**Product: automated vacuum parallel concentrator**

**Who and why**
- Residue laboratories evaporate extracts in batches. One machine should take twenty samples down together, unattended.
- It is a benchtop unit: twenty glass cups in an orbiting warm-water bath under a flip lid, with a condenser and touch screen.

**Must take**
- 100 mL cups, 40 x 138 mm, ground rim, 15-425 bottom neck
- 2 mL vials, 9-425 neck, in which the residue collects
- The customer's vacuum pump, chiller and receiver; 8 mm water and pump tube
- A 10.1 inch touch computer, VESA 75

**Performance**
- Shaking adjustable to 300 rpm
- Bath to 80 °C; from 20 to 60 °C within 30 minutes
- 10 kg of water and 3 kg of samples
- Vacuum up to 1 bar below atmosphere, with no dripping between samples
- Vapour path resists common extraction solvents, including acetone and ethyl acetate
- Samples visible while running
- 8 hours a day, 250 days a year

**Limits**
- Shut, with the screen in front: 1,000 wide, 650 deep, 600 mm high
- Lid open: under a shelf at 750 mm
- Dry mass at most 70 kg
- 230 V, 1.8 kW, IEC C14 lead

**Safety and handling**
- Finger gaps to ISO 13854 (25 mm) between moving bath and fixed body
- Low water stops the heating; an open lid stops the shaking
- Lid lifts with 50 N or less and stays where it is left

**Business**
- 200 machines a year
- Premium product: reliability comes before price, but cost still counts

---

**1. What has to move**

I shake the whole bath. Shaking only the rack in a fixed tank would save moving the water. But its drive would have to reach over or through the tank, and every cup would need room to sweep. With everything riding together, cups, seals and lid never move against each other.

The moving parts weigh about 26 kg dry (estimate), so 39 kg with water and samples. The orbit radius is 5 mm. At 300 rpm (31.4 rad/s) the acceleration is 0.005 x 31.4² = 4.9 m/s², half of gravity. Liquid in a 36 mm bore that only tilts then climbs about 18 x 0.5 = 9 mm at the wall. But its first sloshing mode lies at √(1.84 x 9.81 / 0.018) = 31.7 rad/s, or 302 rpm, so near full speed it climbs much higher. A 10 mm radius would double the tilt, and double the shaking force of 39 x 4.93 = 192 N.

**2. One driven crank, two idle ones**

- A C45 eccentric shaft runs in two 6205 bearings. Its pin carries the tray through a double-row 3204, which takes 383 N of weight and the 192 N sideways. That force acts about 115 mm higher (estimate), so 192 x 0.115 = 22 N m of tipping also runs through the pin; the soft posts take little of it.
- Two guide cranks stop the bath from turning. Soft posts alone would not: 1° of twist moves a tray corner, 271 mm out, by 4.7 mm. Four silicone posts only steady it.
- The warm tray grows by about 0.1 mm at each guide. Rubber bushes of 350 N/mm turn that into 35 N.
- Two steel sectors give 0.176 kg m of balance; a trim weight on the other side takes back 0.012. The bath needs 0.13 dry and 0.195 full. The 0.164 lies about midway and leaves 31 to 34 N at either end. Some rocking remains, as the bath's centre of gravity lies above the weights.

**3. Motor behind, not below**

Only 85 mm lies between chassis and tray, and the motor is 95 mm long. It stands in the rear housing and drives through a ribbed belt, 140:28 = 5:1. Its 0.32 N m becomes 1.6 N m, about 1.5 after losses. Weights, pulley, orbiting bath and motor rotor have about 0.024 kg m² of inertia at the crank, so a 2 s ramp needs 0.024 x 31.4 / 2 = 0.38 N m. The rest covers drag, still to be measured. The motor turns at 1,500 of its 3,000 rpm.

**4. A vacuum for each cup**

Evacuating the space under the lid would load its 348 x 304 mm mouth with 0.1 x 348 x 304 = 10.6 kN. Sealing each rim separately gives at most 0.1 x π/4 x 46² = 166 N, which closes between cup and seal nut.

Each cap has its own tube to one of five column headers, which drain into a manifold. In cups and lid, vapour meets glass and PTFE-type plastics, with rings of FFKM rubber. The caps have no valves; an empty cup with its vial closes an unused place.

The twenty gaskets push back with 20 x 8 = 160 N, or 32 N m about the hinge. Two clamps of 120 N, 171 mm from it, give 41 N m.

**5. Tank and heat**

The tank is 1.52 mm stainless, folded and welded, with three clamped glass panes so that the cups stay in view. The 1.5 kW heater lies under a perforated false floor, between the vial columns. Ten kilograms of water need 10 x 4,186 x 40 / 1,500 = 1,116 s from 20 to 60 °C. Cork under the tank and pockets in the tray keep heat from the bearings.

The low float breaks the contactor's coil and the relay's input. An 85 °C cut-out backs them up. The lid switch disables the motor driver.

The mains switch is at the rear, too far away in a hurry. So a latching stop button sits at the left of the base front. It cuts the driver's 24 V, which also feeds the contactor's coil. The control board then has to end the run, so that releasing the button restarts nothing; its software for this isn't shown yet and must be proved. Without a brake, the bath still has to run down.

**6. Hand-moved joints**

| Joint | Needs | Has |
|---|---|---|
| Lid, shut | 9 N m of weight | 4 spring lift + 7 friction |
| Arm swivel and elbow, bench 1° off level | 31 N x 0.41 m x 0.017 = 0.2 N m | 2.5 N m |
| Screen tilt | 15 N x 0.041 m = 0.6 N m | about 1.4 N m |

A screen fixed to the base front would hide the bath window, so it hangs on a two-link arm. Stop pins limit the arm and keep the screen about 28 mm from the bath.

**7. Lines across the moving gap**

Two cables (heater, signals) and four hoses (vapour, fill, drain, overflow) cross as free loops. A year is 2,000 h x 3,600 x 5 = 36 million flexes. Both cables plug into the housing. A partition separates water from mains.

**Making 200 a year**

- Flat and folded pieces: laser-cut, so no press tools. Bends need an inside radius and holes clear of it.
- Tray, rim, rack and lid frame: milled from ground aluminium plate, which needs no facing.
- Bearing housings, shafts, sealing caps and seal nuts: turned.
- Headers and manifold: sawn from PTFE profile and drilled.
- Screen arm: sand-cast A356, only its pivot faces and their bores machined; a pattern is affordable at this volume.
- Bought: motor, belt, bearings, hinges, glassware, fittings, valves, sensors and electrics other than the control board.

**Assembly**

1. Feet, main housing and bearings onto the chassis; then crank, speed sensor, guides, motor and belt.
2. Rear housing, base shell with its stop button, and silicone posts.
3. Tray onto the crankpin; the guides' top bearings follow from above.
4. Tank, rim, rack and cups.
5. Lid and clamps.
6. Equipment panel, partition, vacuum block, condenser, arm and screen; rear cover last.

Belt and speed sensor are serviced from above: two plugs and four hoses off, then rack, rim, tank and tray.

**Check against the brief**

| Target | Verdict |
|---|---|
| Twenty cups and vials; VESA 75; 8 mm tube | Met: 41 mm holes for 40 mm cups, adapters for both necks, screws 75 mm apart, three 8 mm push-in ports. Chiller and receiver get 10 mm coil ends and a GL14 nipple; the buyer's hose sizes are to be asked |
| 300 rpm | Ramp torque: met, 0.38 of 1.5 N m. Full cups: open, as they slosh near resonance. Drag and rocking to be tested |
| 80 °C; 60 °C in 30 min | 19 min for the water alone, which leaves 1.0 MJ for samples, glass, metal and losses; to be tested. 80 °C is open: the 85 °C cut-out's nose lies 1 mm from the heater and may trip first, so its place must be settled |
| 10 kg water, 3 kg samples | Missed for water: up to the high float the tank holds 365 x 317 x 93 mm = 10.8 L, of which cups, vials, panes and fittings take about 2.3, so about 8.5 kg is left. Drive and balance are sized for the full load |
| 1 bar vacuum, no cross-drip | Separate lines; leak rate and drainage to be tested |
| Solvents | The 137 sealing rings are FFKM, as FKM swells in acetone and ethyl acetate. The cup gaskets (silicone sponge in a PTFE skin), the condenser's PP hose nipples, the PP pump port and the vapour hoses are to be tested |
| Samples visible | Met for the cups, through three windows. Missed for the vials, which hang almost wholly below the sill and behind the false floor |
| Duty | Life of cables, hoses and silicone posts to be tested |
| 1,000 x 650 x 600 mm | Met: 898 x 580 x 503 |
| 750 mm, lid open | Met: hinge at 334 + 342 swing = 676 mm |
| 70 kg dry | Specified at 62.6 kg, the sum of the pieces. To be weighed |
| 230 V, 1.8 kW, C14 | Met: 1,500 W heater + 230 V x 1 A for the supply = 1,730 W |
| 25 mm finger gap | Missed locally. Rack and tray keep 25 mm from the wall, but the signal plug comes within 4.5 mm of the tray and the overflow elbow's hose clip within 4.8. The heater plug and the drain elbow narrow the gap too. All need a guard or another place. Under the tray only 6 to 15 mm remain. This gap does not close as the bath moves, but it misses the 25 mm: it needs a guard, or the buyer's answer |
| Low-water and lid stops | Low water: met by wiring. Lid: the switch disables the motor, but there is no brake, so the run-down time is to be tested; if it is too long, the driver has to brake |
| Lid lifts with 50 N | Met: (9 − 4 + 7) / 0.335 = 36 N |
| Lid stays put | Met when shut; to be tested at other angles, as the spring lift changes |
| Cost | Not costed; FFKM rings cost many times what FKM ones do |

Other trade-offs: belt service means lifting out the bath. The stop button leaves the control board live; only the rear mains switch cuts everything.

**To do next**

None of these points is in the model that follows yet, and all hold up its release.

1. Find guards or new places for the two plugs and the overflow and drain elbows, so that 25 mm stays free. For each new place, the cable or hose loop that starts there has to be laid anew. The gap under the tray needs a guard too, unless the buyer accepts it.
2. Make tank and corner posts taller, so that the vials hang above sill and false floor, and raise high float, overflow and fill inlet for the missing 1.5 kg of water. How much taller is to be worked out, together with how deep the cups still dip into the water, the tipping on the pin and the gap to the screen.
3. Work out a smaller orbit radius or a fill limit that keeps the samples out of the caps at 300 rpm.
4. Find a place for the thermal cut-out where it trips if the heater runs dry, but not while the bath is held at 80 °C.

design.py (build123d, millimetres) builds the pieces and their assembly, and ends with product, the parts list, where each made piece names the folder of its shop programs. Its other words: bodies: what moves as one, the first standing still; joins: how the copies of a body hold; joints: a tree, each at 0 in the pose drawn; stops: copies that meet at the end of a range; loops: pins that close a linkage; couples: gears, screws, belts and cables; springs: their two ends; cables: drawn only; order: each copy with the way it comes from, and how far; show: about six seconds of the product at work; bends: pressed aside as the other moves; carries: the load of its use; yearly: how many are made in a year; spec: the ratings, loads, sizes and flows of such a product; drives: what moves each axis; tools: tool points with their payload. Part 1 of 4:

FILE: design.py
"""Automated vacuum parallel concentrator: twenty cups in an orbiting water bath, flip lid, condenser and touch screen."""
from math import acos, atan2, cos, degrees, hypot, radians, sin, tan

from build123d import *


SHEET, PLATE, BEND_R = 1.52, 3.04, 2
EDGE_BREAK = 0.3  # on cut edges that a hand meets
CLEAR = {3: 3.4, 4: 4.5, 5: 5.5, 6: 6.6, 8: 9}
VIAL_THREAD, CUP_THREAD, GLAND_THREAD = 9, 14.7, 16  # glass neck finishes GPI 9-425 and 15-425, 14 and 12 threads an inch; M16 x 1.5
PITCH = {3: 0.5, 4: 0.7, 5: 0.8, 6: 1, 8: 1.25, 12: 1, 16: 1, VIAL_THREAD: 1.814, CUP_THREAD: 2.117}
CORE = {3: 2.5, 4: 3.3, 5: 4.2, 6: 5, 8: 6.8, 12: 11, 16: 15, VIAL_THREAD: 7.6, CUP_THREAD: 13}
SINK = {3: 6.8, 4: 9, 5: 11.2, 6: 13.5}
CLINCH = {3: 4.2, 4: 5.4}
MIDDLE = [(0, 0)]


def polar(r, angle):
    return r * cos(radians(angle)), r * sin(radians(angle))


def bolt_circle(d, count, start=0):
    return [polar(d / 2, start + 360 * i / count) for i in range(count)]


def grid(xs, ys):
    return [(x, y) for y in ys for x in xs]


def both(v):
    return -v, v


def shifted(points, *centres):
    return [(cx + x, cy + y) for cx, cy in centres for x, y in points]


# Base
BASE_W, BASE_FRONT, BASE_REAR, BASE_R = 450, -210, 340, 30
CHASSIS_T, CHASSIS_TOP, CHASSIS_INSET = 7.94, 29, 1
CHASSIS_Z = CHASSIS_TOP - CHASSIS_T
DECK_TOP, DECK_OPENING = 99, 320
WALL_X = BASE_W / 2 - SHEET
COLLAR_W, COLLAR_D, COLLAR_R, COLLAR_BAR = 374, 362, 16, 4
LIGHT_L, LIGHT_H, LIGHT_Z = 370, 6, 46
DIFFUSER_T, DIFFUSER_RIB, DIFFUSER_LAP, TAPE_T = 3, 2.5, 5, 0.5
LIGHT_Y = BASE_FRONT + SHEET + TAPE_T + DIFFUSER_T
BUTTON_AT, BUTTON_D, BUTTON_HOLE, BUTTON_TAIL = (-150, 76), 22, 22.3, 38  # stop button, (x, z) on the base front
FEET = grid(both(189), (-185, 305))
TAB, TAB_REACH, TAB_T = 20, 12, 4.76
SHELL_TABS = grid(both(WALL_X - TAB_REACH), (-140, 150))
HOUSING_TABS = grid(both(WALL_X - TAB_REACH), (242, 310))
AIR_SLOTS = grid([s * x for s in (-1, 1) for x in (100, 120, 140)], (288,))
EARTH_AT = (-170, 270)

# Orbital drive
THROW = 5
JOURNAL, MAIN_OD, MAIN_B = 25, 52, 15  # bearing 6205, clearance C3
CRANKPIN, PIN_OD, PIN_B = 20, 47, 20.6  # bearing 3204
GUIDE_D, GUIDE_OD, GUIDE_B = 12, 28, 8  # bearing 6001
TIGHT, SLIP, NIP = 0.015, 0.015, 0.1  # bearing seats: interference, play, and what a ring stands proud under its cap
GUIDE_BORE = GUIDE_OD - TIGHT
MAIN_TIGHT = 0.04  # seat N7, as the load runs round the outer rings; they go into the warmed housing
HUB_TIGHT, PILOT_PLAY = 0.035, 0.04  # the hub keeps its grip until it is 60 K warm
MAIN_Z, SPACER_H, PULLEY_T, PIN_Z = 24, 7, 16, 88
MAIN_TOP = MAIN_Z + 2 * MAIN_B
PULLEY_Z = MAIN_TOP + SPACER_H
PULLEY_TOP = PULLEY_Z + PULLEY_T
BARREL_D, FLANGE_D, FLANGE_T, SPIGOT_D, HUB_SPIGOT = 72, 98, 8, 60, 48
MAIN_BOLTS, CAP_BOLTS, HUB_BOLTS = bolt_circle(86, 4, 45), bolt_circle(62, 4), bolt_circle(61, 4, 45)
CAP_T = 2.28
SHAFT_COLLAR_D, SHAFT_COLLAR_H, SHOULDER_D = 38, 8, 26
KEY_W, KEY_H, KEY_L, KEY_DEPTH = 8, 7, 14, 4  # DIN 6885
BIG_PULLEY, SMALL_PULLEY, PULLEY_HUB_D, PULLEY_HUB_H = 140, 28, 22, 9
RIB_PITCH, GROOVE_DEPTH, GROOVE_ROOT, RIB_FLANK = 2.34, 1.9, 0.6, tan(radians(20))  # ISO 9982 PJ
RIBS = [PULLEY_T / 2 + RIB_PITCH * (i - 1.5) for i in range(4)]
WEIGHT_T, WEIGHT_ANGLE = 12.7, 65
WEIGHT_BOLTS = [polar(54, a) for a in (-40, 0, 40)]
TRIM_BOLTS = [polar(52, a) for a in (140, 220)]
DISC_BOLTS = [polar(52, a) for a in (-70, 70)]
DISC_D, DISC_T = 176, 0.91
FORK_Y, FORK_Z = -100, 53
FORK_BOLTS = grid(both(9.5), (FORK_Y,))
MOTOR_Y, MOTOR_Z, MOTOR_SHAFT, MOTOR_PILOT = 294.7, 90, 8, 38.1  # NEMA 23
MOTOR_BOLTS = grid(both(23.57), both(23.57))
BRACKET_BOLTS, BRACKET_SLOT = grid(both(60), both(18)), 21
GUIDES = grid(both(125), (-112,))
GUIDE_H, GUIDE_BARREL, GUIDE_FLANGE, GUIDE_BOLTS = 66, 36, 60, bolt_circle(49, 3, 90)
GUIDE_PILOT, PILOT_H = 20, 5
WEB_D, WEB_TOP, WEB_H, GUIDE_SHOULDER = 28, 16, 21, 16
BUSH_D, BUSH_LIP, BUSH_LIP_D = 36, 2, 33  # rubber bushes of 350 N/mm take up the warm tray's growth, 0.1 mm at each guide
SOFT_POSTS = bolt_circle(270, 4)

# Bath, measured from its own middle
TRAY_W, TRAY_D, TRAY_BEVEL, TRAY_Z, TRAY_T = 426, 380, 23, 114, 14
TRAY_TOP = TRAY_Z + TRAY_T
DRIP_T = 4.76
FRAME_W, FRAME_D, POST_H = 408, 360, 159
POST_SECTION = [(18, 0), (28, 0), (38, 5), (38, 19.5), (19.5, 19.5), (19.5, 38), (5, 38), (0, 28), (0, 18)]
POST_HOLES = [(27, 11), (11, 27)]
POST_BOLTS = [p for u, v in POST_HOLES for p in grid(both(FRAME_W / 2 - u), both(FRAME_D / 2 - v))]
TANK_W, TANK_D, TANK_H = 368, 320, 157
MAT_T = 3  # cork under the tank: the tray warms by a third as much as the water
TANK_TABS, FLOOR_BOSSES = grid(both(TANK_W / 2 + TAB_REACH), both(80)), grid(both(155), both(93))
RIM_GASKET_T, RACK_GAP = 3, 1
FRONT_WINDOW, SIDE_WINDOW, WINDOW_H, SILL = 332, 256, 120, 31
PANE_T, PANE_LAP, GASKET_T = 5, 5, 1.5
PANE_GASKET_T, PANE_BED, PANE_FRAME_T, PANE_FRAME_W, PANE_BOSS_OUT = 2, 1.4, 1.9, 15, 9.5  # each pane is clamped between two gaskets, squeezed 30%
PANE_BOSS_H = PANE_T + 2 * PANE_BED
GUARD_W, GUARD_H, GUARD_BAR, GUARD_MARK, GUARD_REACH, GUARD_EAR = 298, 130, 4, 62, 23, 5
GUARD_BOLTS = grid((-58, 0, 58), (-177,))
RIM_W, RIM_D, RIM_BEVEL, RIM_T, MOUTH_W, MOUTH_D = 417, 370, 21.5, 10, 348, 304
RIM_Z = TRAY_TOP + POST_H
RIM_TOP = RIM_Z + RIM_T
PORT_HOLE, WIDE_HOLE = 12.3, 16.3
HEATER_X, HEATER_H = 96, 21
# The probe lies under the low float, the overflow over the high one, and the fill 20 above the overflowing water
TANK_PORTS = {"Cut-out": (0, HEATER_H), "Probe": (-32, 56), "Low": (-64, 70), "High": (-64, 98), "Drain": (145, 18), "Fill": (60, 144)}
HEATER_HOLES, TANK_OVERFLOW = grid(both(HEATER_X), (HEATER_H,)), (90, 111)
TANK_HOLES = HEATER_HOLES + list(TANK_PORTS.values())
LAMP_HOLE, LAMP_X, LAMP_L, TANK_EARTH = (-112, 129), 0, 200, (-50, HEATER_H)
BOX_W, BOX_H, BOX_D, BOX_WALL, BOX_FLOOR, BOX_GAP, BOX_LID_T = 256, 40, 24, 6, 2, 1, 2.28
BOX_BOLTS, BOX_GLAND = grid((-123, -41, 41, 123), both((BOX_H - BOX_WALL) / 2)), (-108, 13)
BOX_HOLES = grid((-HEATER_X, TANK_EARTH[0], 0, HEATER_X), (0,))
JUNCTION_AT, JUNCTION_HOLES = (-146, 112), grid((0,), both(34))
BOSS_H, FLOOR_T = 27, 0.91
TANK_FLOOR, FALSE_FLOOR_H = MAT_T + SHEET, BOSS_H + FLOOR_T

# Rack and cups
COLUMN_PITCH, ROW_PITCH = 64, 62
COLUMNS = [COLUMN_PITCH * i for i in range(-2, 3)]
ROWS = [ROW_PITCH * j for j in range(-2, 2)]
OUTLET_ROW = 2 * ROW_PITCH
PLACES = grid(COLUMNS, ROWS)
RACK_W, RACK_FRONT, RACK_REAR, RACK_T = 390, -172, 190, 8
RACK_Z = RIM_TOP + RACK_GAP
RACK_TOP = RACK_Z + RACK_T
RACK_BOLTS = grid(both(186), both(115))
SHELF_TOP, SHELF_RODS, ROD_D = 200, grid(both(157), (-142, 88)), 10
CUP_D, CUP_HOLE, CUP_LEAD_IN, CUP_COLLAR_D, CUP_COLLAR_H, CUP_DROP = 40, 41, 1, 46, 3.5, 127
GRIP_L, GRIP_W, RECESS = 332, 18, 5  # grooves that let fingertips under the collars
ADAPTER_H, ADAPTER_TAPER, ADAPTER_BOSS = 14, 4, 2
SEAL_T, SEAL_GAP = 1, 0.8  # flat sealing rings, free and fitted
CUP_NECK, VIAL_NECK, VIAL_WAY, NECK_GAP = 8, 6, 5, 0.8  # the glass shoulders stay clear, so the threads pull the lips onto their rings
CUP_SOCKET, VIAL_SOCKET = (neck - NECK_GAP + SEAL_GAP for neck in (CUP_NECK, VIAL_NECK))
CUP_TURNS, VIAL_TURNS = 4.7, 3.2  # engaged lengths

# Lid, heights measured from its top face
LID_W, LID_FRONT, LID_REAR, LID_T, LID_GAP = 356, -170, 166, 12, 8
LID_TOP = RACK_TOP + LID_GAP + LID_T
STRIP_FRONT, STRIP_REAR, STRIP_T, LEDGE = -159, 149, 6, 10
HEADER_X, HEADER_W, HEADER_AXIS, HEADER_BORE, HEADER_PORT, PLUG_D, PLUG_L = -23, 12, 4.5, 4.5, 7.5, 6, 16
STRIP_ENDS = (STRIP_FRONT + LEDGE / 2, STRIP_REAR - LEDGE / 2)
HEADER_BOLTS, STRIP_BOLTS = grid((HEADER_X,), STRIP_ENDS), grid((12,), STRIP_ENDS)
CAP_D, CAP_HEAD_D, CAP_H, CAP_HEAD_H = 29, 35, 27, 10
CAP_THREAD, CAP_SPIGOT, CAP_PORT_Z, CAP_PORT, SPOT_D, SPOT_X = 16, 12.5, 8, 8, 11, 13.3
WAY_D, WAY_TOP, WAIST_D, WAIST_H, BANJO_BORE = 6, 13, 12, 6, 16.2
# The shut lid squeezes each cup's gasket from 4 to 3; vacuum lifts the cup 0.5 further, against the nut's shoulder
NUT_H, NUT_FLOOR, NUT_FLANGE, NUT_STOP, NUT_NOSE, SEAL_D, CUP_SEAL_T = 13, 4, 7.5, 10, 34, 38, 4
NUT_HOLES = bolt_circle(11, 4)
GLAND_D, GLAND_H, CORD_D, STRIP_WASHER_T = 18.4, 2.2, 1.5, 0.8
# Lead-ins for the O-rings (ISO 3601-2): each mouth opens to 19.1, over the free ring's 19; the manifold's have the chamfer mill's angle
LEAD_IN, LEAD_ANGLE, MILLED_LEAD_ANGLE = 0.35, 20, 30
LEAD_L, MILLED_LEAD_L = (LEAD_IN / tan(radians(a)) for a in (LEAD_ANGLE, MILLED_LEAD_ANGLE))
RING_DEPTH = GLAND_H - 0.6 * CORD_D  # squeezed by a fifth, the ring spreads to the seat's floor
ARCH_R, ARCH_FOOT, ARCH_LEG, LINE_D, LINE_BORE, LINE_BARB = 25, 16, 9, 6, 4, 7
MANIFOLD_ENDS, MANIFOLD_W, MANIFOLD_H, GALLERY_Z, END_PORT, OUTLET_X, CROSS_PORT = (-164, 148), 24, 15, -9, 8, 26, 15
STEM_HOLE, STEM_ROOM, STEM_ROOM_H, STEM_THREAD, OUTLET_REACH = 6.2, 8, 7, 5.5, 38
HANDLE_SPAN, HANDLE_H, HANDLE_Y, BAR_D, BAR_R = 92, 36, -164.5, 8, 10
KNOBS, REST_D = grid(both(169), (-160,)), 11
HINGE_X, HINGE_Y, HINGE_UP, HINGE_REACH, HINGE_L, HINGE_PITCH, LID_OPEN = 125, 171, 8, 13, 100, 80, 100
LEAF_BOLTS = shifted(grid(both(HINGE_PITCH / 2), (HINGE_Y - HINGE_REACH,)), (-HINGE_X, 0), (HINGE_X, 0))
RISER_BOLTS = shifted(LEAF_BOLTS, (0, 2 * HINGE_REACH))
REED_AT, REED_H, REED_HOLES, RACK_TIES = (-169, 36), 5, grid((0,), both(8)), [(-185, 176), (-169, 85)]
REED_BOLTS = shifted(REED_HOLES, REED_AT)
MAGNET_OFFSET = 6  # the magnet's pole stands over one blade of the reed, not over its gap
MAGNET_AT = (REED_AT[0], REED_AT[1] - MAGNET_OFFSET)

# Clamps, measured from the pivot, outward and up
CLAMP_X, CLAMP_UP, SPINDLE_D, SPINDLE_L, TRUNNION_D, TRUNNION_L = 189, 7, 12, 108, 6, 6
BAIL_SPAN, BAIL_FOOT, BAIL_KNEE, BAIL_SLANT, BAIL_ANGLE = 90, 4, 17, 31, 53
# The shut claw squeezes the keeper's roller by 0.4 (120 N), 15 degrees past a centre that is 0.46 higher: 10 N on the bail opens it
CLAW_T, CLAW_HUB, CLAW_BACK, NOSE_AT, NOSE_R = 6.35, 8.5, 13, (3.5, 13), 3.6
ROLLER_D, ROLLER_W, ROLLER_PIN, FORK_W, FORK_ROOT = 8, 7.5, 3, 8, -4
CLAMP_WAVE = 0.9  # wave washers, 1.6 free, give 0.1 N m of drag against the 0.02 of the shaking bail
KEEPER_L, KEEPER_W, KEEPER_HOLES = 25, 22, grid((-19,), both(5.5))
BLOCK_L, BLOCK_W, BLOCK_H, BLOCK_Y, BLOCK_HOLES = 30, 12, 12, SPINDLE_L / 2 + CLAMP_WAVE, grid((0,), (14.5, 24.5))
BLOCK_BOLTS = [p for _, y in BLOCK_HOLES for p in grid(both(CLAMP_X), both(BLOCK_Y + y))]
KEEPER_BOLTS = [(s * (CLAMP_X + u), y) for s in (-1, 1) for u, y in KEEPER_HOLES]

# Rear housing; places on its walls are (x, z) or (y, z)
FINGER_GAP = 25  # ISO 13854, left behind the bath at the back of its orbit
HOUSING_FRONT, HOUSING_TOP, RETURN_W = RACK_REAR + THROW + FINGER_GAP, 358, 20
CABLE_HOLE, GROMMET_HOLE, HOSE_HOLE, LEAD_HOLE, TIE_UP = (315, 158), 18, 13, 8, 4
COVER_BOLTS = grid(both(213), (55, 195, 340))
PANEL_BOLTS, PANEL_Y = grid(both(190), (50, 268)), HOUSING_FRONT + 10
PANEL_FACE = PANEL_Y + PLATE
HOSE_WAYS = {"Drain": (72, 169), "Fill": (104, 224)}
OVERFLOW_WAY, VAPOUR_WAY, HEATER_WAY, SIGNAL_WAY = (88, 120), (-88, 232), (-22, 188), (-60, 120)
OVERFLOW_PORT, VENT_PORT = (298, 52), (276, 47)
PARTITION_X, PARTITION_TOP, PARTITION_BOLTS, PARTITION_WAY = 47, 300, grid((36,), (110, 230)), (243, 46)
HOUSING_EARTH, COVER_EARTH = (-106, 104), (-150, 125)
SIDE_PORTS = [(318, 119), (292, 105), (318, 83)]  # water in, drain, vacuum pump
SOCKETS = [(282, 155), (270, 148)]  # pump and chiller control
SPARE_PORT = (232, 330)  # plugged; it takes the lead of a level sensor on the receiver
VAPOUR_PORT, VACUUM_PORT = (322, 265), (247, 157)
VAC_W, VAC_D, VAC_H, VAC_GALLERY, VAC_PORTS, VAC_SCREWS, ELBOW_HOLE = 28, 24, 80, 17, (-20, -48), grid((0,), (-42, -62)), 18
SUPPLY_AT, RELAY_AT, DRIVER_AT, BOARD_AT = (-97, 315), (-158, 228), (-155, 130), (115, 305)
FILL_AT, PUMP_AT, VALVE_AT, CONTACTOR_AT, CONTACTOR_HOLES = (168, 215), (168, 160), (168, 82), (-62, 268), grid(both(30), (0,))
INLET_AT, FAN_AT = (-150, 75), (110, 300)
SUPPLY_HOLES, RELAY_HOLES, DRIVER_HOLES = grid(both(93), (0,)), grid((0,), both(23.8)), grid((0,), both(44))
UNIT_HOLES, INLET_HOLES, FAN_HOLES = grid((0,), both(20)), grid(both(36), (0,)), grid(both(25), both(25))
INLET_BOLTS, FAN_BOLTS, FAN_T = shifted(INLET_HOLES, INLET_AT), shifted(FAN_HOLES, FAN_AT), 15
BOARD_W, BOARD_H, BOARD_T, BOARD_HOLES = 130, 90, 1.6, grid(both(60), both(40))
BOARD_Y = PANEL_Y + 10
PLUGS = {"supply": (-58, 18), "screen": (-42, 39), "motor": (-21, 39), "fork": (-3, 39), "pressure": (13, 39), "probe": (29, 39), "switches": (46, 39),
         "relay": (-47, -39), "base light": (-32, -39), "bath light": (-15, -39), "vent": (0, -39), "vacuum": (12, -39), "drain": (24, -39),
         "fill": (36, -39), "fan": (48, -39), "remote": (59, -15)}
PANEL_M4 = (shifted(RELAY_HOLES, RELAY_AT) + shifted(DRIVER_HOLES, DRIVER_AT) + shifted(UNIT_HOLES, FILL_AT, PUMP_AT, VALVE_AT) + shifted(SUPPLY_HOLES, SUPPLY_AT)
            + shifted(CONTACTOR_HOLES, CONTACTOR_AT))

# Condenser, heights above the bench
CONDENSER_AT, JACKET_R, GLASS = (-284, 280), 41, 2.5
DOME_LOW, DOME_HIGH, NECK_LOW, NECK_HIGH = 123, 393, 53, 470
PORT_REACH, SIDE_PORT_Z, FRONT_PORT_Z = 61, 174, 157
COIL_R, INNER_COIL_R, COIL_TUBE, COIL_TURNS, COIL_IN, COIL_OUT, COIL_TOP = 32.5, 19, 10, 15, 171, 165, 386
RING_T, RING_BORE, LINER_T, UPPER_RING_R, LOWER_RING_R, UPPER_RING_Z, LOWER_RING_Z = 19, 43.7, 3, 57, 52, 293, 121
RING_FOOT = -CONDENSER_AT[0] - BASE_W / 2
RING_HOLES, RING_GAP, RING_SCREW_Y, RING_SEAT, RING_SLOT = grid(both(12), (RING_T / 2,)), 2, 50, 12, 10

# Screen arm
ARM_AT, ARM_PLATE_W, ARM_PLATE_H, ARM_PLATE_T, ARM_PLATE_Z = (264, 280), 50, 150, 12, 177
LUG_Z, LUG_T, LUG_SLOT, BOSS_D = 207, 25, 3, 40
LUG_REACH = ARM_AT[0] - BASE_W / 2 - ARM_PLATE_T + LUG_SLOT
ARM_PLATE_HOLES = grid(both(15), (14, 136))
LUG_HOLES = grid(both(12), (LUG_Z - ARM_PLATE_Z + LUG_T / 2,))
ARM_L, ARM_RISE, ARM_TURN, LINK_END, LINK_TURN, TONGUE_W = 190, 168, -2, (83, -219), 5, 24
ELBOW_RANGE, LEAN_BACK, LEAN_FORWARD = [0, 60], 55, 5  # on these stops the screen stays 28 from the shaking bath (ISO 13854: 25), and clear of the rear cover
PIVOT_D, PIVOT_TAIL, PIVOT_SEAT, PIVOT_BORE, PIVOT_CUP, FRICTION_T = 16, 14, 30, 18, 32.5, 1.5
SPRING_GAP = 1.3  # disc spring DIN 2093 C 31.5, 1.85 free: 600 N, for 2.5 N m of drag
STOP_R, STOP_PIN, STOP_SEAT, STOP_GROOVE, STOP_DEPTH = 14, 6, 18, 7, 5
PIN_PRESS = 0.03  # dowel holes are reamed under size
TILT_STOP_R, TILT_PIN, TILT_BOLT, TILT_WASHER_T, TILT_SPRING_T, BACKING_T = 15.5, 5, 8, 2, 2.1, 4.76
SCREEN_W, SCREEN_H, SCREEN_T, SCREEN_R, SCREEN_EDGE, SCREEN_WALL, SCREEN_TILT = 262, 171, 24, 7, 4, 3, 23
DISPLAY_W, DISPLAY_H, DISPLAY_UP = 217, 136, 6
BORDER_W, BORDER_H, BORDER_UP, BORDER_DEPTH = 238, 152, 3, 0.8
VESA_UP, TILT_REACH, EAR_T = 12, 26, 2.28
VESA = grid(both(37.5), both(37.5))  # VESA 75
BEZEL_BOLTS, SCREEN_CABLE_AT = grid(both(125), both(65)), (-70, -45)
EAR_X = TONGUE_W / 2 + TILT_WASHER_T

CUT = Mode.SUBTRACT
FOOTED = (Align.CENTER, Align.CENTER, Align.MIN)


def spots(at, level, axis="z", way=1):
    """Frames at the points "at" on a face across the axis, with z along way x axis."""
    frames = {"z": lambda u, v: Plane((u, v, level), (1, 0, 0), (0, 0, way)),
              "y": lambda u, v: Plane((u, level, v), (1, 0, 0), (0, way, 0)),
              "x": lambda u, v: Plane((level, u, v), (0, 1, 0), (way, 0, 0))}
    return [frames[axis](*p).location for p in at]


def rod(d, start, end, at=MIDDLE, axis="z", mode=Mode.ADD):
    with Locations(*spots(at, min(start, end), axis)):
        Cylinder(d / 2, abs(end - start), align=FOOTED, mode=mode)


def bore(d, start, end, at=MIDDLE, axis="z"):
    rod(d, start, end, at, axis, CUT)


def slab(xs, ys, zs, mode=Mode.ADD):
    with Locations((xs[0], ys[0], zs[0])):
        Box(xs[1] - xs[0], ys[1] - ys[0], zs[1] - zs[0], align=Align.MIN, mode=mode)


def hexagon(flats, start, end, axis="z", mode=Mode.ADD):
    with BuildSketch(Plane(spots(MIDDLE, start, axis)[0])) as outline:
        RegularPolygon(flats / 2, 6, major_radius=False)
    extrude(outline.sketch, end - start, mode=mode)


def drilled(d, depth, level, at=MIDDLE, axis="z", way=1):
    """Blind holes with the drill's point, from a face that looks along way x axis."""
    with Locations(*spots(at, level, axis, way)):
        add(lathe_form([(0, 0), (d / 2, 0), (d / 2, -depth), (0, -depth - 0.3 * d)]), mode=CUT)


def tapped(d, depth, level, at=MIDDLE, axis="z", way=1):
    drilled(CORE[d], depth + 2 * PITCH[d], level, at, axis, way)
    bore(d, level, level - way * depth, at, axis)


def sunk(d, depth, level, at, axis="z", way=1):
    """Clearance holes, countersunk for ISO 10642."""
    with Locations(*spots(at, level, axis, way)):
        add(lathe_form([(0, 0), (SINK[d] / 2, 0), (CLEAR[d] / 2, (CLEAR[d] - SINK[d]) / 2), (CLEAR[d] / 2, -depth), (0, -depth)]), mode=CUT)


def bevelled(points):
    """An outline whose corners (u, v, c) are chamfered by c."""
    out = []
    for before, corner, after in zip(points[-1:] + points, points, points[1:] + points):
        if len(corner) == 2:
            out.append(corner)
            continue
        for other in (before, after):
            share = corner[2] / hypot(other[0] - corner[0], other[1] - corner[1])
            out.append(tuple(corner[i] + share * (other[i] - corner[i]) for i in (0, 1)))
    return out


def lathe_form(points):
    """The solid of a half section (r, z) turned about z."""
    with BuildPart() as form:
        with BuildSketch(Plane.XZ):
            Polygon(*bevelled(points), align=None)
        revolve(axis=Axis.Z)
    return form.part


def folded(points, t, r, plane):
    """The section of a sheet along its middle line, with square bends of inside radius r."""
    line = [Vector(p) for p in points]
    normals = [(b - a).normalized().rotate(Axis.Z, 90) * (t / 2) for a, b in zip(line, line[1:])]
    shifts = [normals[0], *(a + b for a, b in zip(normals, normals[1:])), normals[-1]]
    with BuildSketch(plane) as section:
        Polygon(*[p - s for p, s in zip(line, shifts)], *[p + s for p, s in zip(line, shifts)][::-1], align=None)
        for p, s, a, b in zip(line[1:], shifts[1:], normals, normals[1:]):
            inward = s if a.cross(b).Z > 0 else -s
            fillet(section.vertices().sort_by_distance(p + inward)[0], r)
            fillet(section.vertices().sort_by_distance(p - inward)[0], r + t)
    return section.sketch


def break_edges(sheet):
    """Chamfers the cut edges on both sides of a sheet; its cut faces are those that span the thickness."""
    rims = [e for face in sheet.faces() if all(abs(e.length - SHEET) > 0.01 for e in face.edges()) for e in face.edges()]
    chamfer([e for e in rims if rims.count(e) == 1], EDGE_BREAK)


def octagon(w, d, bevel):
    with BuildSketch() as outline:
        Rectangle(w, d)
        chamfer(outline.vertices(), bevel)
    return outline.sketch


def sector(inner, outer, turn):
    with BuildSketch() as outline:
        Circle(outer)
        Circle(inner, mode=CUT)
        Polygon((0, 0), *[polar(2 * outer, turn + a) for a in (-WEIGHT_ANGLE, 0, WEIGHT_ANGLE)], align=None, mode=Mode.INTERSECT)
        fillet(outline.vertices(), 4)
    return outline.sketch


def stop_slot(r, middle, swing, width, plane, pin=STOP_PIN):
    """A curved slot that lets the stop pin swing so many degrees about the angle "middle"."""
    half = swing / 2 - degrees((width - pin) / 2 / r)
    with BuildSketch(plane) as slot:
        SlotArc(Edge.make_three_point_arc(*[polar(r, middle + a) for a in (-half, 0, half)]), width)
    return slot.sketch


# ---------------------------------------------------------------- base

def make_chassis():
    with BuildPart() as p:
        with BuildSketch() as plan:
            with Locations((0, (BASE_FRONT + BASE_REAR) / 2)):
                Rectangle(BASE_W - 2 * CHASSIS_INSET, BASE_REAR - BASE_FRONT - 2 * CHASSIS_INSET)
            fillet(plan.vertices().group_by(Axis.Y)[0], BASE_R - CHASSIS_INSET)
            fillet(plan.vertices().group_by(Axis.Y)[-1], 3)
            with Locations(*AIR_SLOTS):
                SlotOverall(60, 9, rotation=90, mode=CUT)
        extrude(amount=CHASSIS_T)
        for d, at in {**CHASSIS_BORES, **CHASSIS_HOLES, **CHASSIS_THREADS}.items():
            bore(d, 0, CHASSIS_T, at)
        underside, top = p.faces().filter_by(Axis.Z).sort_by(Axis.Z)
        chamfer(underside.edges() + top.outer_wire().edges(), EDGE_BREAK)
    return p.part


CHASSIS_BORES = {SPIGOT_D: MIDDLE, GUIDE_PILOT: GUIDES}
CHASSIS_HOLES = {CLEAR[4]: SHELL_TABS + HOUSING_TABS, CLEAR[5]: shifted(GUIDE_BOLTS, *GUIDES), CLEAR[6]: SOFT_POSTS}
CHASSIS_THREADS = {8: FEET, 6: MAIN_BOLTS, 5: shifted(BRACKET_BOLTS, (0, MOTOR_Y)), 4: [EARTH_AT], 3: FORK_BOLTS}
WALL_MID = (BASE_W - SHEET) / 2
SHELL_REAR = HOUSING_FRONT - 0.5
SKIRT_LINE = [(-WALL_MID, SHELL_REAR), (-WALL_MID, BASE_FRONT + SHEET / 2), (WALL_MID, BASE_FRONT + SHEET / 2), (WALL_MID, SHELL_REAR)]


def make_base_skirt():
    with BuildPart() as p:
        extrude(folded(SKIRT_LINE, SHEET, BASE_R - SHEET, Plane.XY), DECK_TOP - SHEET - CHASSIS_TOP)
        with BuildSketch(Plane.XZ.offset(-BASE_FRONT)):
            with Locations((0, LIGHT_Z - CHASSIS_TOP)):
                SlotOverall(LIGHT_L + 0.3, LIGHT_H + 0.3)
        extrude(amount=-SHEET, mode=CUT)
        break_edges(p)
        bore(BUTTON_HOLE, BASE_FRONT, BASE_FRONT + SHEET, [(BUTTON_AT[0], BUTTON_AT[1] - CHASSIS_TOP)], "y")
    return p.part


def make_base_deck():
    with BuildPart() as p:
        with BuildSketch() as plan:
            with Locations((0, (BASE_FRONT + SHELL_REAR) / 2)):
                Rectangle(BASE_W, SHELL_REAR - BASE_FRONT)
            fillet(plan.vertices().group_by(Axis.Y)[0], BASE_R)
            RectangleRounded(DECK_OPENING, DECK_OPENING, 15, mode=CUT)
        extrude(amount=SHEET)
        break_edges(p)
    return p.part


def make_collar_half():
    x, y = COLLAR_W / 2, -COLLAR_D / 2
    with BuildPart() as p:
        extrude(folded([(-x, 0), (-x, y), (x, y), (x, 0)], COLLAR_BAR, COLLAR_R - COLLAR_BAR / 2, Plane.XY), COLLAR_BAR)
    return p.part


def make_splash_mat():
    with BuildPart() as p:
        with BuildSketch():
            RectangleRounded(COLLAR_W - COLLAR_BAR - 1, COLLAR_D - COLLAR_BAR - 1, COLLAR_R - 2)
            RectangleRounded(DECK_OPENING, DECK_OPENING, 15, mode=CUT)
        extrude(amount=COLLAR_BAR)
    return p.part


def tab(t, hole):
    with BuildPart() as p:
        with BuildSketch() as plan:
            with Locations((TAB_REACH - TAB / 2, 0)):
                Rectangle(TAB, TAB)
            fillet(plan.vertices().group_by(Axis.X)[0], 6)
        extrude(amount=t)
        bore(hole, 0, t)
    return p.part


def make_shell_tab():
    return tab(TAB_T, 4)


def make_tank_tab():
    return tab(PLATE, CLEAR[6])


def make_light_diffuser():
    with BuildPart() as p:
        with BuildSketch():
            RectangleRounded(LIGHT_L + 2 * DIFFUSER_LAP, LIGHT_H + 2 * DIFFUSER_LAP, 3)
        extrude(amount=DIFFUSER_T)
        with BuildSketch(Plane.XY.offset(DIFFUSER_T)):
            SlotOverall(LIGHT_L, LIGHT_H)
        extrude(amount=DIFFUSER_RIB)
    return p.part


# ---------------------------------------------------------------- drive

MAIN_SEAT, MAIN_RIM = MAIN_Z - CHASSIS_TOP, MAIN_TOP - NIP - CHASSIS_TOP
MAIN_OUTSIDE = [(BARREL_D / 2, MAIN_RIM, 0.5), (BARREL_D / 2, FLANGE_T), (FLANGE_D / 2, FLANGE_T, 0.5), (FLANGE_D / 2, 0, 0.5),
                ((SPIGOT_D - PILOT_PLAY) / 2, 0), ((SPIGOT_D - PILOT_PLAY) / 2, MAIN_SEAT - 2.5, 0.8)]
MAIN_INSIDE = [(23, MAIN_SEAT - 2.5, 0.5), (23, MAIN_SEAT), ((MAIN_OD - MAIN_TIGHT) / 2, MAIN_SEAT), ((MAIN_OD - MAIN_TIGHT) / 2, MAIN_RIM, 0.8)]


def make_main_housing():
    with BuildPart() as p:
        add(lathe_form(MAIN_OUTSIDE + MAIN_INSIDE))
        bore(CLEAR[6], 0, FLANGE_T, MAIN_BOLTS)
        tapped(4, 8, MAIN_RIM, CAP_BOLTS)
    return p.part


def make_bearing_cap():
    with BuildPart() as p:
        rod(BARREL_D, 0, CAP_T)
        bore(43, 0, CAP_T)
        bore(CLEAR[4], 0, CAP_T, CAP_BOLTS)
    return p.part


SHAFT_END, SHOULDER_TOP = MAIN_Z + 0.5 - PULLEY_TOP, PIN_Z - PULLEY_TOP
SHAFT_TOP = SHOULDER_TOP + 20


def make_eccentric_shaft():
    pin = (CRANKPIN - SLIP) / 2
    with BuildPart() as p:
        add(lathe_form([(0, SHAFT_END), (JOURNAL / 2, SHAFT_END, 0.8), (JOURNAL / 2, 0), (SHAFT_COLLAR_D / 2, 0, 0.5), (SHAFT_COLLAR_D / 2, SHAFT_COLLAR_H), (0, SHAFT_COLLAR_H)]))
        with Locations((-THROW, 0)):
            add(lathe_form([(0, SHAFT_COLLAR_H), (SHOULDER_D / 2, SHAFT_COLLAR_H), (SHOULDER_D / 2, SHOULDER_TOP), (pin, SHOULDER_TOP), (pin, SHAFT_TOP, 1), (0, SHAFT_TOP)]))
        with BuildSketch(Plane.YZ.offset(JOURNAL / 2 - KEY_DEPTH)):
            with Locations((0, -PULLEY_T / 2)):
                SlotOverall(KEY_L, KEY_W, rotation=90)
        extrude(amount=KEY_DEPTH, mode=CUT)
        tapped(8, 15, SHAFT_END, way=-1)
        tapped(8, 15, SHAFT_TOP, [(-THROW, 0)])
    return p.part


def make_shaft_spacer():
    with BuildPart() as p:
        add(lathe_form([(JOURNAL / 2 + 0.1, 0), (16.5, 0), (16.5, SPACER_H, 0.3), (JOURNAL / 2 + 0.1, SPACER_H, 0.3)]))
    return p.part


def rib_grooves(r, depth=GROOVE_DEPTH):
    """The four PJ grooves of a rim, from the bottom up."""
    mouth, root = GROOVE_ROOT / 2 + GROOVE_DEPTH * RIB_FLANK, GROOVE_ROOT / 2 + (GROOVE_DEPTH - depth) * RIB_FLANK
    return [q for z in RIBS for q in ((r, z - mouth), (r - depth, z - root), (r - depth, z + root), (r, z + mouth))]


KEYWAY_TOP = JOURNAL / 2 + 3.3


def make_main_pulley():
    r = BIG_PULLEY / 2
    with BuildPart() as p:
        add(lathe_form([(JOURNAL / 2, 0, 0.5), (r, 0, 0.5), *rib_grooves(r), (r, PULLEY_T, 0.5), (JOURNAL / 2, PULLEY_T, 0.8)]))
        slab((0, KEYWAY_TOP), both(KEY_W / 2), (0, PULLEY_T), CUT)
        bore(6, 0, PULLEY_T, WEIGHT_BOLTS)
        tapped(4, 9, 0, TRIM_BOLTS + DISC_BOLTS, way=-1)
    return p.part


SET_SCREW_Z = PULLEY_T + PULLEY_HUB_H / 2


def make_motor_pulley():
    r, hub, top = SMALL_PULLEY / 2, PULLEY_HUB_D / 2, PULLEY_T + PULLEY_HUB_H
    with BuildPart() as p:
        add(lathe_form([(MOTOR_SHAFT / 2, 0), (r, 0, 0.5), *rib_grooves(r), (r, PULLEY_T, 0.5), (hub, PULLEY_T), (hub, top, 0.5), (MOTOR_SHAFT / 2, top, 0.5)]))
        bore(4, 0, hub, [(0, SET_SCREW_Z)], "y")
    return p.part


def make_counterweight():
    with BuildPart() as p:
        extrude(sector(39, 115, 0), WEIGHT_T)
        bore(CLEAR[6], 0, WEIGHT_T, WEIGHT_BOLTS)
    return p.part


def make_trim_weight():
    with BuildPart() as p:
        extrude(sector(40, 64, 180), WEIGHT_T)
        bore(CLEAR[4], 0, WEIGHT_T, TRIM_BOLTS)
    return p.part


def make_encoder_disc():
    with BuildPart() as p:
        with BuildSketch():
            Circle(DISC_D / 2)
            Circle(16.65, mode=CUT)
            with PolarLocations(DISC_D / 2 - 6, 60):
                Rectangle(7, 4, mode=CUT)
        extrude(amount=DISC_T)
        bore(CLEAR[4], 0, DISC_T, TRIM_BOLTS + DISC_BOLTS)
    return p.part


HAT_TOP = MOTOR_Z - CHASSIS_TOP - PLATE / 2
HAT_LINE = [(-70, PLATE / 2), (-42, PLATE / 2), (-42, HAT_TOP), (42, HAT_TOP), (42, PLATE / 2), (70, PLATE / 2)]
HAT_R = 4


def make_motor_bracket():
    with BuildPart() as p:
        extrude(folded(HAT_LINE, PLATE, HAT_R, Plane.XZ), 32, both=True)
        bore(MOTOR_PILOT + 0.3, HAT_TOP - PLATE, HAT_TOP + PLATE)
        bore(CLEAR[4], HAT_TOP - PLATE, HAT_TOP + PLATE, MOTOR_BOLTS)
        with BuildSketch():
            with Locations(*BRACKET_BOLTS):
                SlotOverall(BRACKET_SLOT, CLEAR[5], rotation=90)  # belt tension
        extrude(amount=PLATE, mode=CUT)
    return p.part


def make_guide_housing():
    seat, pilot = GUIDE_H - 2 * GUIDE_B, (GUIDE_PILOT - PILOT_PLAY) / 2
    with BuildPart() as p:
        add(lathe_form([(0, -PILOT_H), (pilot, -PILOT_H, 0.8), (pilot, 0), (GUIDE_FLANGE / 2, 0, 0.5), (GUIDE_FLANGE / 2, FLANGE_T, 0.5), (GUIDE_BARREL / 2, FLANGE_T),
                        (GUIDE_BARREL / 2, GUIDE_H, 0.5), (GUIDE_BORE / 2, GUIDE_H, 0.6), (GUIDE_BORE / 2, seat), (12, seat), (12, FLANGE_T), (0, FLANGE_T)]))
        bore(5, 0, FLANGE_T, GUIDE_BOLTS)
    return p.part


def make_guide_crank():
    r, pin, shoulder = (GUIDE_D + TIGHT / 2) / 2, (GUIDE_D - SLIP) / 2, GUIDE_SHOULDER / 2
    with BuildPart() as p:
        add(lathe_form([(0, -2 * GUIDE_B), (r, -2 * GUIDE_B, 0.6), (r, 0), (shoulder, 0), (shoulder, 2), (WEB_D / 2, 2, 0.5), (WEB_D / 2, WEB_TOP), (0, WEB_TOP)]))
        with Locations((-THROW, 0)):
            add(lathe_form([(0, WEB_TOP), (shoulder, WEB_TOP), (shoulder, WEB_H), (pin, WEB_H), (pin, WEB_H + GUIDE_B, 1), (0, WEB_H + GUIDE_B)]))
    return p.part


HUB_H = TRAY_Z - PIN_Z - NIP


def make_tray_hub():
    seat = (PIN_OD - HUB_TIGHT) / 2
    with BuildPart() as p:
        add(lathe_form([(seat, 0, 0.8), (BARREL_D / 2, 0, 0.5), (BARREL_D / 2, HUB_H, 0.5), (HUB_SPIGOT / 2 - 0.05, HUB_H), (HUB_SPIGOT / 2 - 0.05, HUB_H + 4, 0.8),
                        (20, HUB_H + 4), (20, PIN_B - NIP), (seat, PIN_B - NIP)]))
        tapped(4, 8, 0, CAP_BOLTS, way=-1)
        tapped(5, 13, HUB_H, HUB_BOLTS)
    return p.part


# ---------------------------------------------------------------- bath

TRAY_POCKET = 10
TRAY_POCKETS = {**{(x, y): (140, depth) for y, depth in ((84, 132), (-52, 68)) for x in both(106)}, (0, -82): (56, 76), (0, 82): (56, 76), **{(x, -123): (80, 54) for x in both(58)}}


def make_tray():
    with BuildPart() as p:
        extrude(octagon(TRAY_W, TRAY_D, TRAY_BEVEL), TRAY_T)
        bore(HUB_SPIGOT, 0, TRAY_T)
        bore(BUSH_D, BUSH_LIP, TRAY_T, GUIDES)
        rims = p.edges().filter_by(GeomType.CIRCLE).group_by(Axis.Z)
        chamfer(rims[0] + rims[-1], 0.6)
        bore(BUSH_LIP_D, 0, BUSH_LIP, GUIDES)
        sunk(5, TRAY_T, TRAY_T, HUB_BOLTS)
        sunk(6, TRAY_T, TRAY_T, SOFT_POSTS)
        bore(CLEAR[5], 0, TRAY_T, POST_BOLTS)
        bore(5, 0, TRAY_T, TANK_TABS)
        with BuildSketch(Plane.XY.offset(TRAY_T)):
            for at, size in TRAY_POCKETS.items():
                with Locations(at):
                    RectangleRounded(*size, 12)  # lighten the tray and keep the bath's heat off it
        extrude(amount=-TRAY_POCKET, mode=CUT)
    return p.part


def make_drip_skirt():
    with BuildPart() as p:
        extrude(octagon(FRAME_W + 4, TRAY_D - 8, 21), DRIP_T)
        extrude(octagon(FRAME_W - 44, FRAME_D - 28, 24), DRIP_T, mode=CUT)
        sunk(5, DRIP_T, 0, POST_BOLTS, way=-1)
    return p.part


def make_corner_post():
    with BuildPart() as p:
        with BuildSketch():
            Polygon(*POST_SECTION, align=None)
        extrude(amount=POST_H)
        tapped(5, 13, 0, POST_HOLES, way=-1)
        tapped(5, 13, POST_H, POST_HOLES)
    return p.part


TANK_MID = (TANK_D - SHEET) / 2
TANK_LINE = [(-TANK_MID, TANK_H), (-TANK_MID, MAT_T + SHEET / 2), (TANK_MID, MAT_T + SHEET / 2), (TANK_MID, TANK_H)]
WINDOW_MID = SILL + WINDOW_H / 2


def make_tank_body():
    with BuildPart() as p:
        extrude(folded(TANK_LINE, SHEET, BEND_R, Plane.YZ), TANK_W / 2 - SHEET, both=True)
        with BuildSketch(Plane.XZ.offset(TANK_D / 2)):
            with Locations((0, WINDOW_MID)):
                RectangleRounded(FRONT_WINDOW, WINDOW_H, 2)
        extrude(amount=-SHEET, mode=CUT)
        break_edges(p)
        bore(PORT_HOLE, TANK_MID - 1, TANK_MID + 1, TANK_HOLES, "y")
        bore(WIDE_HOLE, TANK_MID - 1, TANK_MID + 1, [TANK_OVERFLOW], "y")
        bore(LEAD_HOLE, TANK_MID - 1, TANK_MID + 1, [LAMP_HOLE], "y")
    return p.part


def make_tank_side():
    with BuildPart() as p:
        with BuildSketch() as face:
            with Locations((0, MAT_T)):
                Rectangle(TANK_D, TANK_H - MAT_T, align=(Align.CENTER, Align.MIN))
            fillet(face.vertices().group_by(Axis.Y)[0], BEND_R + SHEET)
            with Locations((0, WINDOW_MID)):
                RectangleRounded(SIDE_WINDOW, WINDOW_H, 2, mode=CUT)
        extrude(amount=SHEET)
        break_edges(p)
    return p.part


def pane(width, t, opening=False):
    with BuildPart() as p:
        with BuildSketch():
            RectangleRounded(width + 2 * PANE_LAP, WINDOW_H + 2 * PANE_LAP, 3)
            if opening:
                RectangleRounded(width, WINDOW_H, 2, mode=CUT)
        extrude(amount=t)
    return p.part


def make_front_gasket():
    return pane(FRONT_WINDOW, PANE_GASKET_T, True)


def make_side_gasket():
    return pane(SIDE_WINDOW, PANE_GASKET_T, True)


def pane_bolts(width, count, heights):
    """So many along the sill, where the pane stands over them, and two up each end."""
    return (grid([width * ((i + 0.5) / count - 0.5) for i in range(count)], (-WINDOW_H / 2 - PANE_BOSS_OUT,))
            + grid(both(width / 2 + PANE_BOSS_OUT), heights))


FRONT_BOLTS, SIDE_BOLTS = pane_bolts(FRONT_WINDOW, 4, (-30, 52)), pane_bolts(SIDE_WINDOW, 3, (-42, 40))


def pane_frame(width, bolts):
    with BuildPart() as p:
        with BuildSketch():
            with Locations((0, (PANE_LAP - PANE_FRAME_W) / 2)):
                RectangleRounded(width + 2 * PANE_FRAME_W, WINDOW_H + PANE_FRAME_W + PANE_LAP, 3)
            RectangleRounded(width, WINDOW_H, 2, mode=CUT)
        extrude(amount=PANE_FRAME_T)
        bore(CLEAR[3] + 0.4, 0, PANE_FRAME_T, bolts)
    return p.part


def make_front_frame():
    return pane_frame(FRONT_WINDOW, FRONT_BOLTS)


def make_side_frame():
    return pane_frame(SIDE_WINDOW, SIDE_BOLTS)


def make_tank_mat():
    with BuildPart() as p:
        with BuildSketch():
            RectangleRounded(TANK_W, TANK_D - 2, 4)
        extrude(amount=MAT_T)
    return p.part


def box_plate(t, floor=None):
    with BuildPart() as p:
        with BuildSketch():
            RectangleRounded(BOX_W, BOX_H, 2)
        extrude(amount=t)
        if floor is not None:
            with BuildSketch(Plane.XY.offset(floor)):
                RectangleRounded(BOX_W - 2 * BOX_WALL, BOX_H - 2 * BOX_WALL, 5)
            extrude(amount=t, mode=CUT)
    return p.part


def make_terminal_box():  # shuts in the heater's ends, the cut-out and the earth stud; their nuts hold it on the tank
    with BuildPart() as p:
        add(box_plate(BOX_D, BOX_FLOOR))
        bore(12.7, 0, BOX_FLOOR, BOX_HOLES)
        bore(GLAND_THREAD, -BOX_H / 2, BOX_WALL - BOX_H / 2, [BOX_GLAND], "y")
        tapped(3, 7, BOX_D, BOX_BOLTS)
    return p.part


def make_terminal_gasket():  # silicone sponge, squeezed a third
    with BuildPart() as p:
        add(box_plate(GASKET_T, 0))
        bore(3.2, 0, GASKET_T, BOX_BOLTS)
    return p.part


def make_terminal_cover():
    with BuildPart() as p:
        add(box_plate(BOX_LID_T))
        bore(3.2, 0, BOX_LID_T, BOX_BOLTS)
    return p.part


GUARD_Y = -TANK_D / 2 - 1.5
GUARD_LINE = [(-GUARD_REACH, -SHEET / 2), (0, -SHEET / 2), (0, -GUARD_H)]


def make_window_guard():
    """A bright frame before the front pane; its cross bar marks the water level."""
    inside = both(GUARD_W / 2 - GUARD_BAR)
    with BuildPart() as p:
        extrude(folded(GUARD_LINE, SHEET, BEND_R, Plane.YZ), GUARD_W / 2, both=True)
        slab(inside, (-8, 1), (1 - GUARD_MARK, 1), CUT)
        slab(inside, (-8, 1), (3 - GUARD_H, -1 - GUARD_MARK), CUT)
        with BuildSketch(Plane.XZ):
            with Locations(*grid(both(GUARD_W / 2 + 1), (-GUARD_MARK,))):
                SlotOverall(2 * (GUARD_EAR - 1), 3)  # the cross bar's ends
        extrude(amount=SHEET / 2, both=True)
        break_edges(p)
        bore(CLINCH[3], -SHEET, 0, shifted(GUARD_BOLTS, (0, -GUARD_Y)))
    return p.part


FLOOR_LINE = [(-168, 2), (-168, FALSE_FLOOR_H - FLOOR_T / 2), (168, FALSE_FLOOR_H - FLOOR_T / 2), (168, 2)]


def make_false_floor():  # guards the heater
    with BuildPart() as p:
        extrude(folded(FLOOR_LINE, FLOOR_T, BEND_R, Plane.XZ), 145, both=True)
        bore(24, 0, FALSE_FLOOR_H, grid(COLUMNS, ROWS + [OUTLET_ROW]))
        bore(CLEAR[5], 0, FALSE_FLOOR_H, FLOOR_BOSSES)
    return p.part


def make_top_rim():
    with BuildPart() as p:
        extrude(octagon(RIM_W, RIM_D, RIM_BEVEL), RIM_T)
        with BuildSketch():
            RectangleRounded(MOUTH_W, MOUTH_D, 6)
        extrude(amount=RIM_T, mode=CUT)
        chamfer(p.edges().filter_by(Plane.XY), EDGE_BREAK)
        sunk(5, RIM_T, RIM_T, POST_BOLTS)
        sunk(3, RIM_T, RIM_T, GUARD_BOLTS)
        bore(4, 0, RIM_T, RACK_BOLTS)
    return p.part


def make_rim_gasket():  # silicone sponge, squeezed a third on the tank's edge
    with BuildPart() as p:
        with BuildSketch():
            RectangleRounded(TANK_W + 1, TANK_D + 1, 1)
            RectangleRounded(MOUTH_W, MOUTH_D, 6, mode=CUT)
        extrude(amount=RIM_GASKET_T)
    return p.part


def make_bath_gasket():  # silicone sponge, squeezed a third, down to four washers
    with BuildPart() as p:
        with BuildSketch():
            RectangleRounded(RACK_W - 2, -2 * RACK_FRONT - 2, 4)
            RectangleRounded(MOUTH_W, MOUTH_D, 6, mode=CUT)
        extrude(amount=GASKET_T)
        bore(10.5, 0, GASKET_T, RACK_BOLTS)
    return p.part


CLAW_POCKET = (26, 12)
# Finger grooves along the rows, and room for the manifold and its hose: width, depth and place
RACK_RECESSES = [*[(GRIP_L, GRIP_W, (0, y)) for y in ROWS], (346, 36, (0, OUTLET_ROW)), (120, 90, (0, RACK_REAR - 30))]

def make_rack_plate():
    with BuildPart() as p:
        with BuildSketch():
            with Locations((0, (RACK_FRONT + RACK_REAR) / 2)):
                RectangleRounded(RACK_W, RACK_REAR - RACK_FRONT, 5)
        extrude(amount=RACK_T)
        bore(CUP_HOLE, 0, RACK_T, PLACES)
        chamfer([e for e in p.edges().filter_by(GeomType.CIRCLE).group_by(Axis.Z)[-1] if e.is_closed], CUP_LEAD_IN)
        with BuildSketch(Plane.XY.offset(RACK_T)):
            for width, depth, at in RACK_RECESSES:
                with Locations(at):
                    RectangleRounded(width, depth, 8.5)
        extrude(amount=-RECESS, mode=CUT)
        with BuildSketch(Plane.XY.offset(RACK_T)):
            with Locations(*grid(both(CLAMP_X + 2), (0,))):
                RectangleRounded(*CLAW_POCKET, 3.5)  # the open claw stops on this floor
        extrude(amount=CLAMP_UP - CLAW_BACK, mode=CUT)
        sunk(4, RACK_T, RACK_T, RACK_BOLTS + SHELF_RODS)
        bore(4, 0, RACK_T, BLOCK_BOLTS + RISER_BOLTS)
        bore(3, 0, RACK_T, REED_BOLTS)
    return p.part


def make_rack_shelf():
    (x, front), (_, rear) = SHELF_RODS[1], SHELF_RODS[3]
    with BuildPart() as p:
        with BuildSketch():
            with Locations((0, front), (0, rear)):
                RectangleRounded(2 * x + 16, 12, 4)
            with Locations(*grid(COLUMNS, ((front + rear) / 2,))):
                Rectangle(14, rear - front)
            with Locations(*PLACES):
                Circle(CUP_HOLE / 2 + 3.4)
                Circle(CUP_HOLE / 2, mode=CUT)
        extrude(amount=PLATE)
        bore(CLEAR[4], 0, PLATE, SHELF_RODS)
    return p.part


ROD_L = RACK_Z - SHELF_TOP


def make_rack_spacer():
    with BuildPart() as p:
        add(lathe_form([(0, 0), (ROD_D / 2, 0, 0.4), (ROD_D / 2, ROD_L, 0.4), (0, ROD_L)]))
        tapped(4, 10, 0, way=-1)
        tapped(4, 10, ROD_L)
    return p.part


ADAPTER_END = -ADAPTER_H - ADAPTER_BOSS


def make_vial_adapter():
    """It screws onto the cup's neck and takes the vial's; each glass lip seals on a flat ring."""
    with BuildPart() as p:
        add(lathe_form([(VIAL_WAY / 2, 0), (CUP_D / 2, 0, 0.5), (CUP_D / 2, -ADAPTER_H, ADAPTER_TAPER), (8, -ADAPTER_H), (8, ADAPTER_END, 0.5), (VIAL_WAY / 2, ADAPTER_END)]))
        bore(CORE[CUP_THREAD], -CUP_SOCKET, 0)
        bore(CUP_THREAD, -CUP_TURNS, 0)  # GPI 15-425
        bore(CORE[VIAL_THREAD], ADAPTER_END, ADAPTER_END + VIAL_SOCKET)
        bore(VIAL_THREAD, ADAPTER_END, ADAPTER_END + VIAL_TURNS)  # GPI 9-425
    return p.part


# ---------------------------------------------------------------- lid

STRIP_MID, STRIP_L = (STRIP_FRONT + STRIP_REAR) / 2, STRIP_REAR - STRIP_FRONT
FIELD_W, OUTLET_W, OUTLET_NOTCH = 5 * COLUMN_PITCH, 16, 5
LID_M3 = shifted(HEADER_BOLTS + STRIP_BOLTS, *grid(COLUMNS, (0,)))
HANDLE_BOLTS = grid(both(HANDLE_SPAN / 2), (HANDLE_Y,))
END_NOTCH, END_NOTCH_AT = (30, MANIFOLD_W + 6), (MANIFOLD_ENDS[0] + 10, OUTLET_ROW)


def make_lid_frame():
    with BuildPart() as p:
        with BuildSketch():
            with Locations((0, (LID_FRONT + LID_REAR) / 2)):
                RectangleRounded(LID_W, LID_REAR - LID_FRONT, 5)
            with Locations((0, STRIP_MID)):
                RectangleRounded(FIELD_W - LEDGE, STRIP_L - 2 * LEDGE, 5, mode=CUT)
            with Locations((OUTLET_X, STRIP_REAR - LEDGE)):
                RectangleRounded(OUTLET_W, 2 * LEDGE + 1, 5, mode=CUT)
        extrude(amount=-LID_T)
        with BuildSketch():
            with Locations((0, STRIP_MID)):
                RectangleRounded(FIELD_W + 1, STRIP_L + 1, 5)
        extrude(amount=-STRIP_T, mode=CUT)
        with BuildSketch():
            with Locations(*grid(both(CLAMP_X), (0,))):
                RectangleRounded(2 * KEEPER_L + 3, KEEPER_W + 3, 3.5)
        extrude(amount=-NOSE_R, mode=CUT)
        slab((OUTLET_X - OUTLET_W / 2, OUTLET_X + OUTLET_W / 2), (OUTLET_ROW, LID_REAR), (-LID_T, OUTLET_NOTCH - LID_T), CUT)
        bore(3, -LID_T, 0, LID_M3)
        bore(4, -LID_T, 0, LEAF_BOLTS + KEEPER_BOLTS)
        bore(CLEAR[5], -LID_T, 0, KNOBS)
        with BuildSketch(Plane.XY.offset(-LID_T)):
            with Locations(END_NOTCH_AT):
                RectangleRounded(*END_NOTCH, 5)  # room for the manifold's left end
        extrude(amount=LID_T - STRIP_T + 0.5, mode=CUT)
        sunk(4, LID_T, -LID_T, HANDLE_BOLTS, way=-1)
        bore(6.1, -LID_T, 3 - LID_T, [MAGNET_AT])
    return p.part


STRIP_CAPS = grid((0,), ROWS + [OUTLET_ROW])


def make_lid_strip():
    with BuildPart() as p:
        with BuildSketch():
            with Locations((0, STRIP_MID)):
                RectangleRounded(COLUMN_PITCH - 0.5, STRIP_L, 4.5)
            with Locations(*[(x, STRIP_FRONT if y < 0 else STRIP_REAR) for x, y in HEADER_BOLTS + STRIP_BOLTS]):
                SlotCenterToCenter(LEDGE, 6, rotation=90, mode=CUT)
            with Locations((HEADER_X - LEDGE / 2, OUTLET_ROW)):
                SlotCenterToCenter(LEDGE, 12.5, mode=CUT)  # for the header's drain
        extrude(amount=-STRIP_T)
        bore(CAP_THREAD + 0.5, -STRIP_T, 0, STRIP_CAPS)
    return p.part


CAP_NECK = CAP_H - CAP_HEAD_H
CAP_HEAD = [(0, CAP_H - 1.5), (1.5, CAP_H), (CAP_HEAD_D / 2, CAP_H, 0.8), (CAP_HEAD_D / 2, CAP_NECK, 0.5)]
CAP_STEM = [(CAP_THREAD / 2, -CAP_SPIGOT, 0.7), (WAY_D / 2, -CAP_SPIGOT), (WAY_D / 2, WAY_TOP), (0, WAY_TOP)]
SIDE_PORT = [(0, CAP_PORT_Z)]


def side_port():
    """A spot face for the elbow's sealing ring, and its thread."""
    bore(SPOT_D, SPOT_X, CAP_D / 2, SIDE_PORT, "x")
    bore(CORE[6], 0, SPOT_X, SIDE_PORT, "x")
    bore(6, SPOT_X - CAP_PORT, SPOT_X, SIDE_PORT, "x")


def make_sealing_cap():
    """Its way is always open; a place without a sample is shut by an empty cup."""
    with BuildPart() as p:
        add(lathe_form([*CAP_HEAD, (CAP_D / 2, CAP_NECK), (CAP_D / 2, 0, 0.5), (CAP_THREAD / 2, 0), *CAP_STEM]))
        side_port()
    return p.part


def ring_seat(level, at=MIDDLE, way=1, lead=LEAD_L):
    """Seats for an O-ring, each with its lead-in, from a face that looks along way x z."""
    r = GLAND_D / 2
    with Locations(*spots(at, level, way=way)):
        add(lathe_form([(0, 0), (r + LEAD_IN, 0), (r, -lead), (r, -GLAND_H), (0, -GLAND_H)]), mode=CUT)


def make_outlet_banjo():
    """It is turned to face its tube, and the outlet screw then clamps it; an O-ring seals each end."""
    with BuildPart() as p:
        add(lathe_form([(BANJO_BORE / 2, 0), (CAP_D / 2, 0, 0.5), (CAP_D / 2, CAP_NECK, 0.5), (BANJO_BORE / 2, CAP_NECK)]))
        ring_seat(CAP_NECK)
        ring_seat(0, way=-1)
        side_port()
    return p.part


def make_outlet_screw():
    """Both edges of its waist are tapered, as they pass through the banjo's upper O-ring."""
    stem, waist, (low, high) = CAP_THREAD / 2, WAIST_D / 2, (CAP_PORT_Z + z for z in both(WAIST_H / 2))
    with BuildPart() as p:
        add(lathe_form([*CAP_HEAD, (stem, CAP_NECK), (stem, high + LEAD_L), (stem - LEAD_IN, high), (waist, high),
                        (waist, low), (stem - LEAD_IN, low), (stem, low - LEAD_L), *CAP_STEM]))
        bore(4, -stem, stem, SIDE_PORT, "x")
    return p.part


NUT_DEPTH = NUT_H - NUT_FLOOR
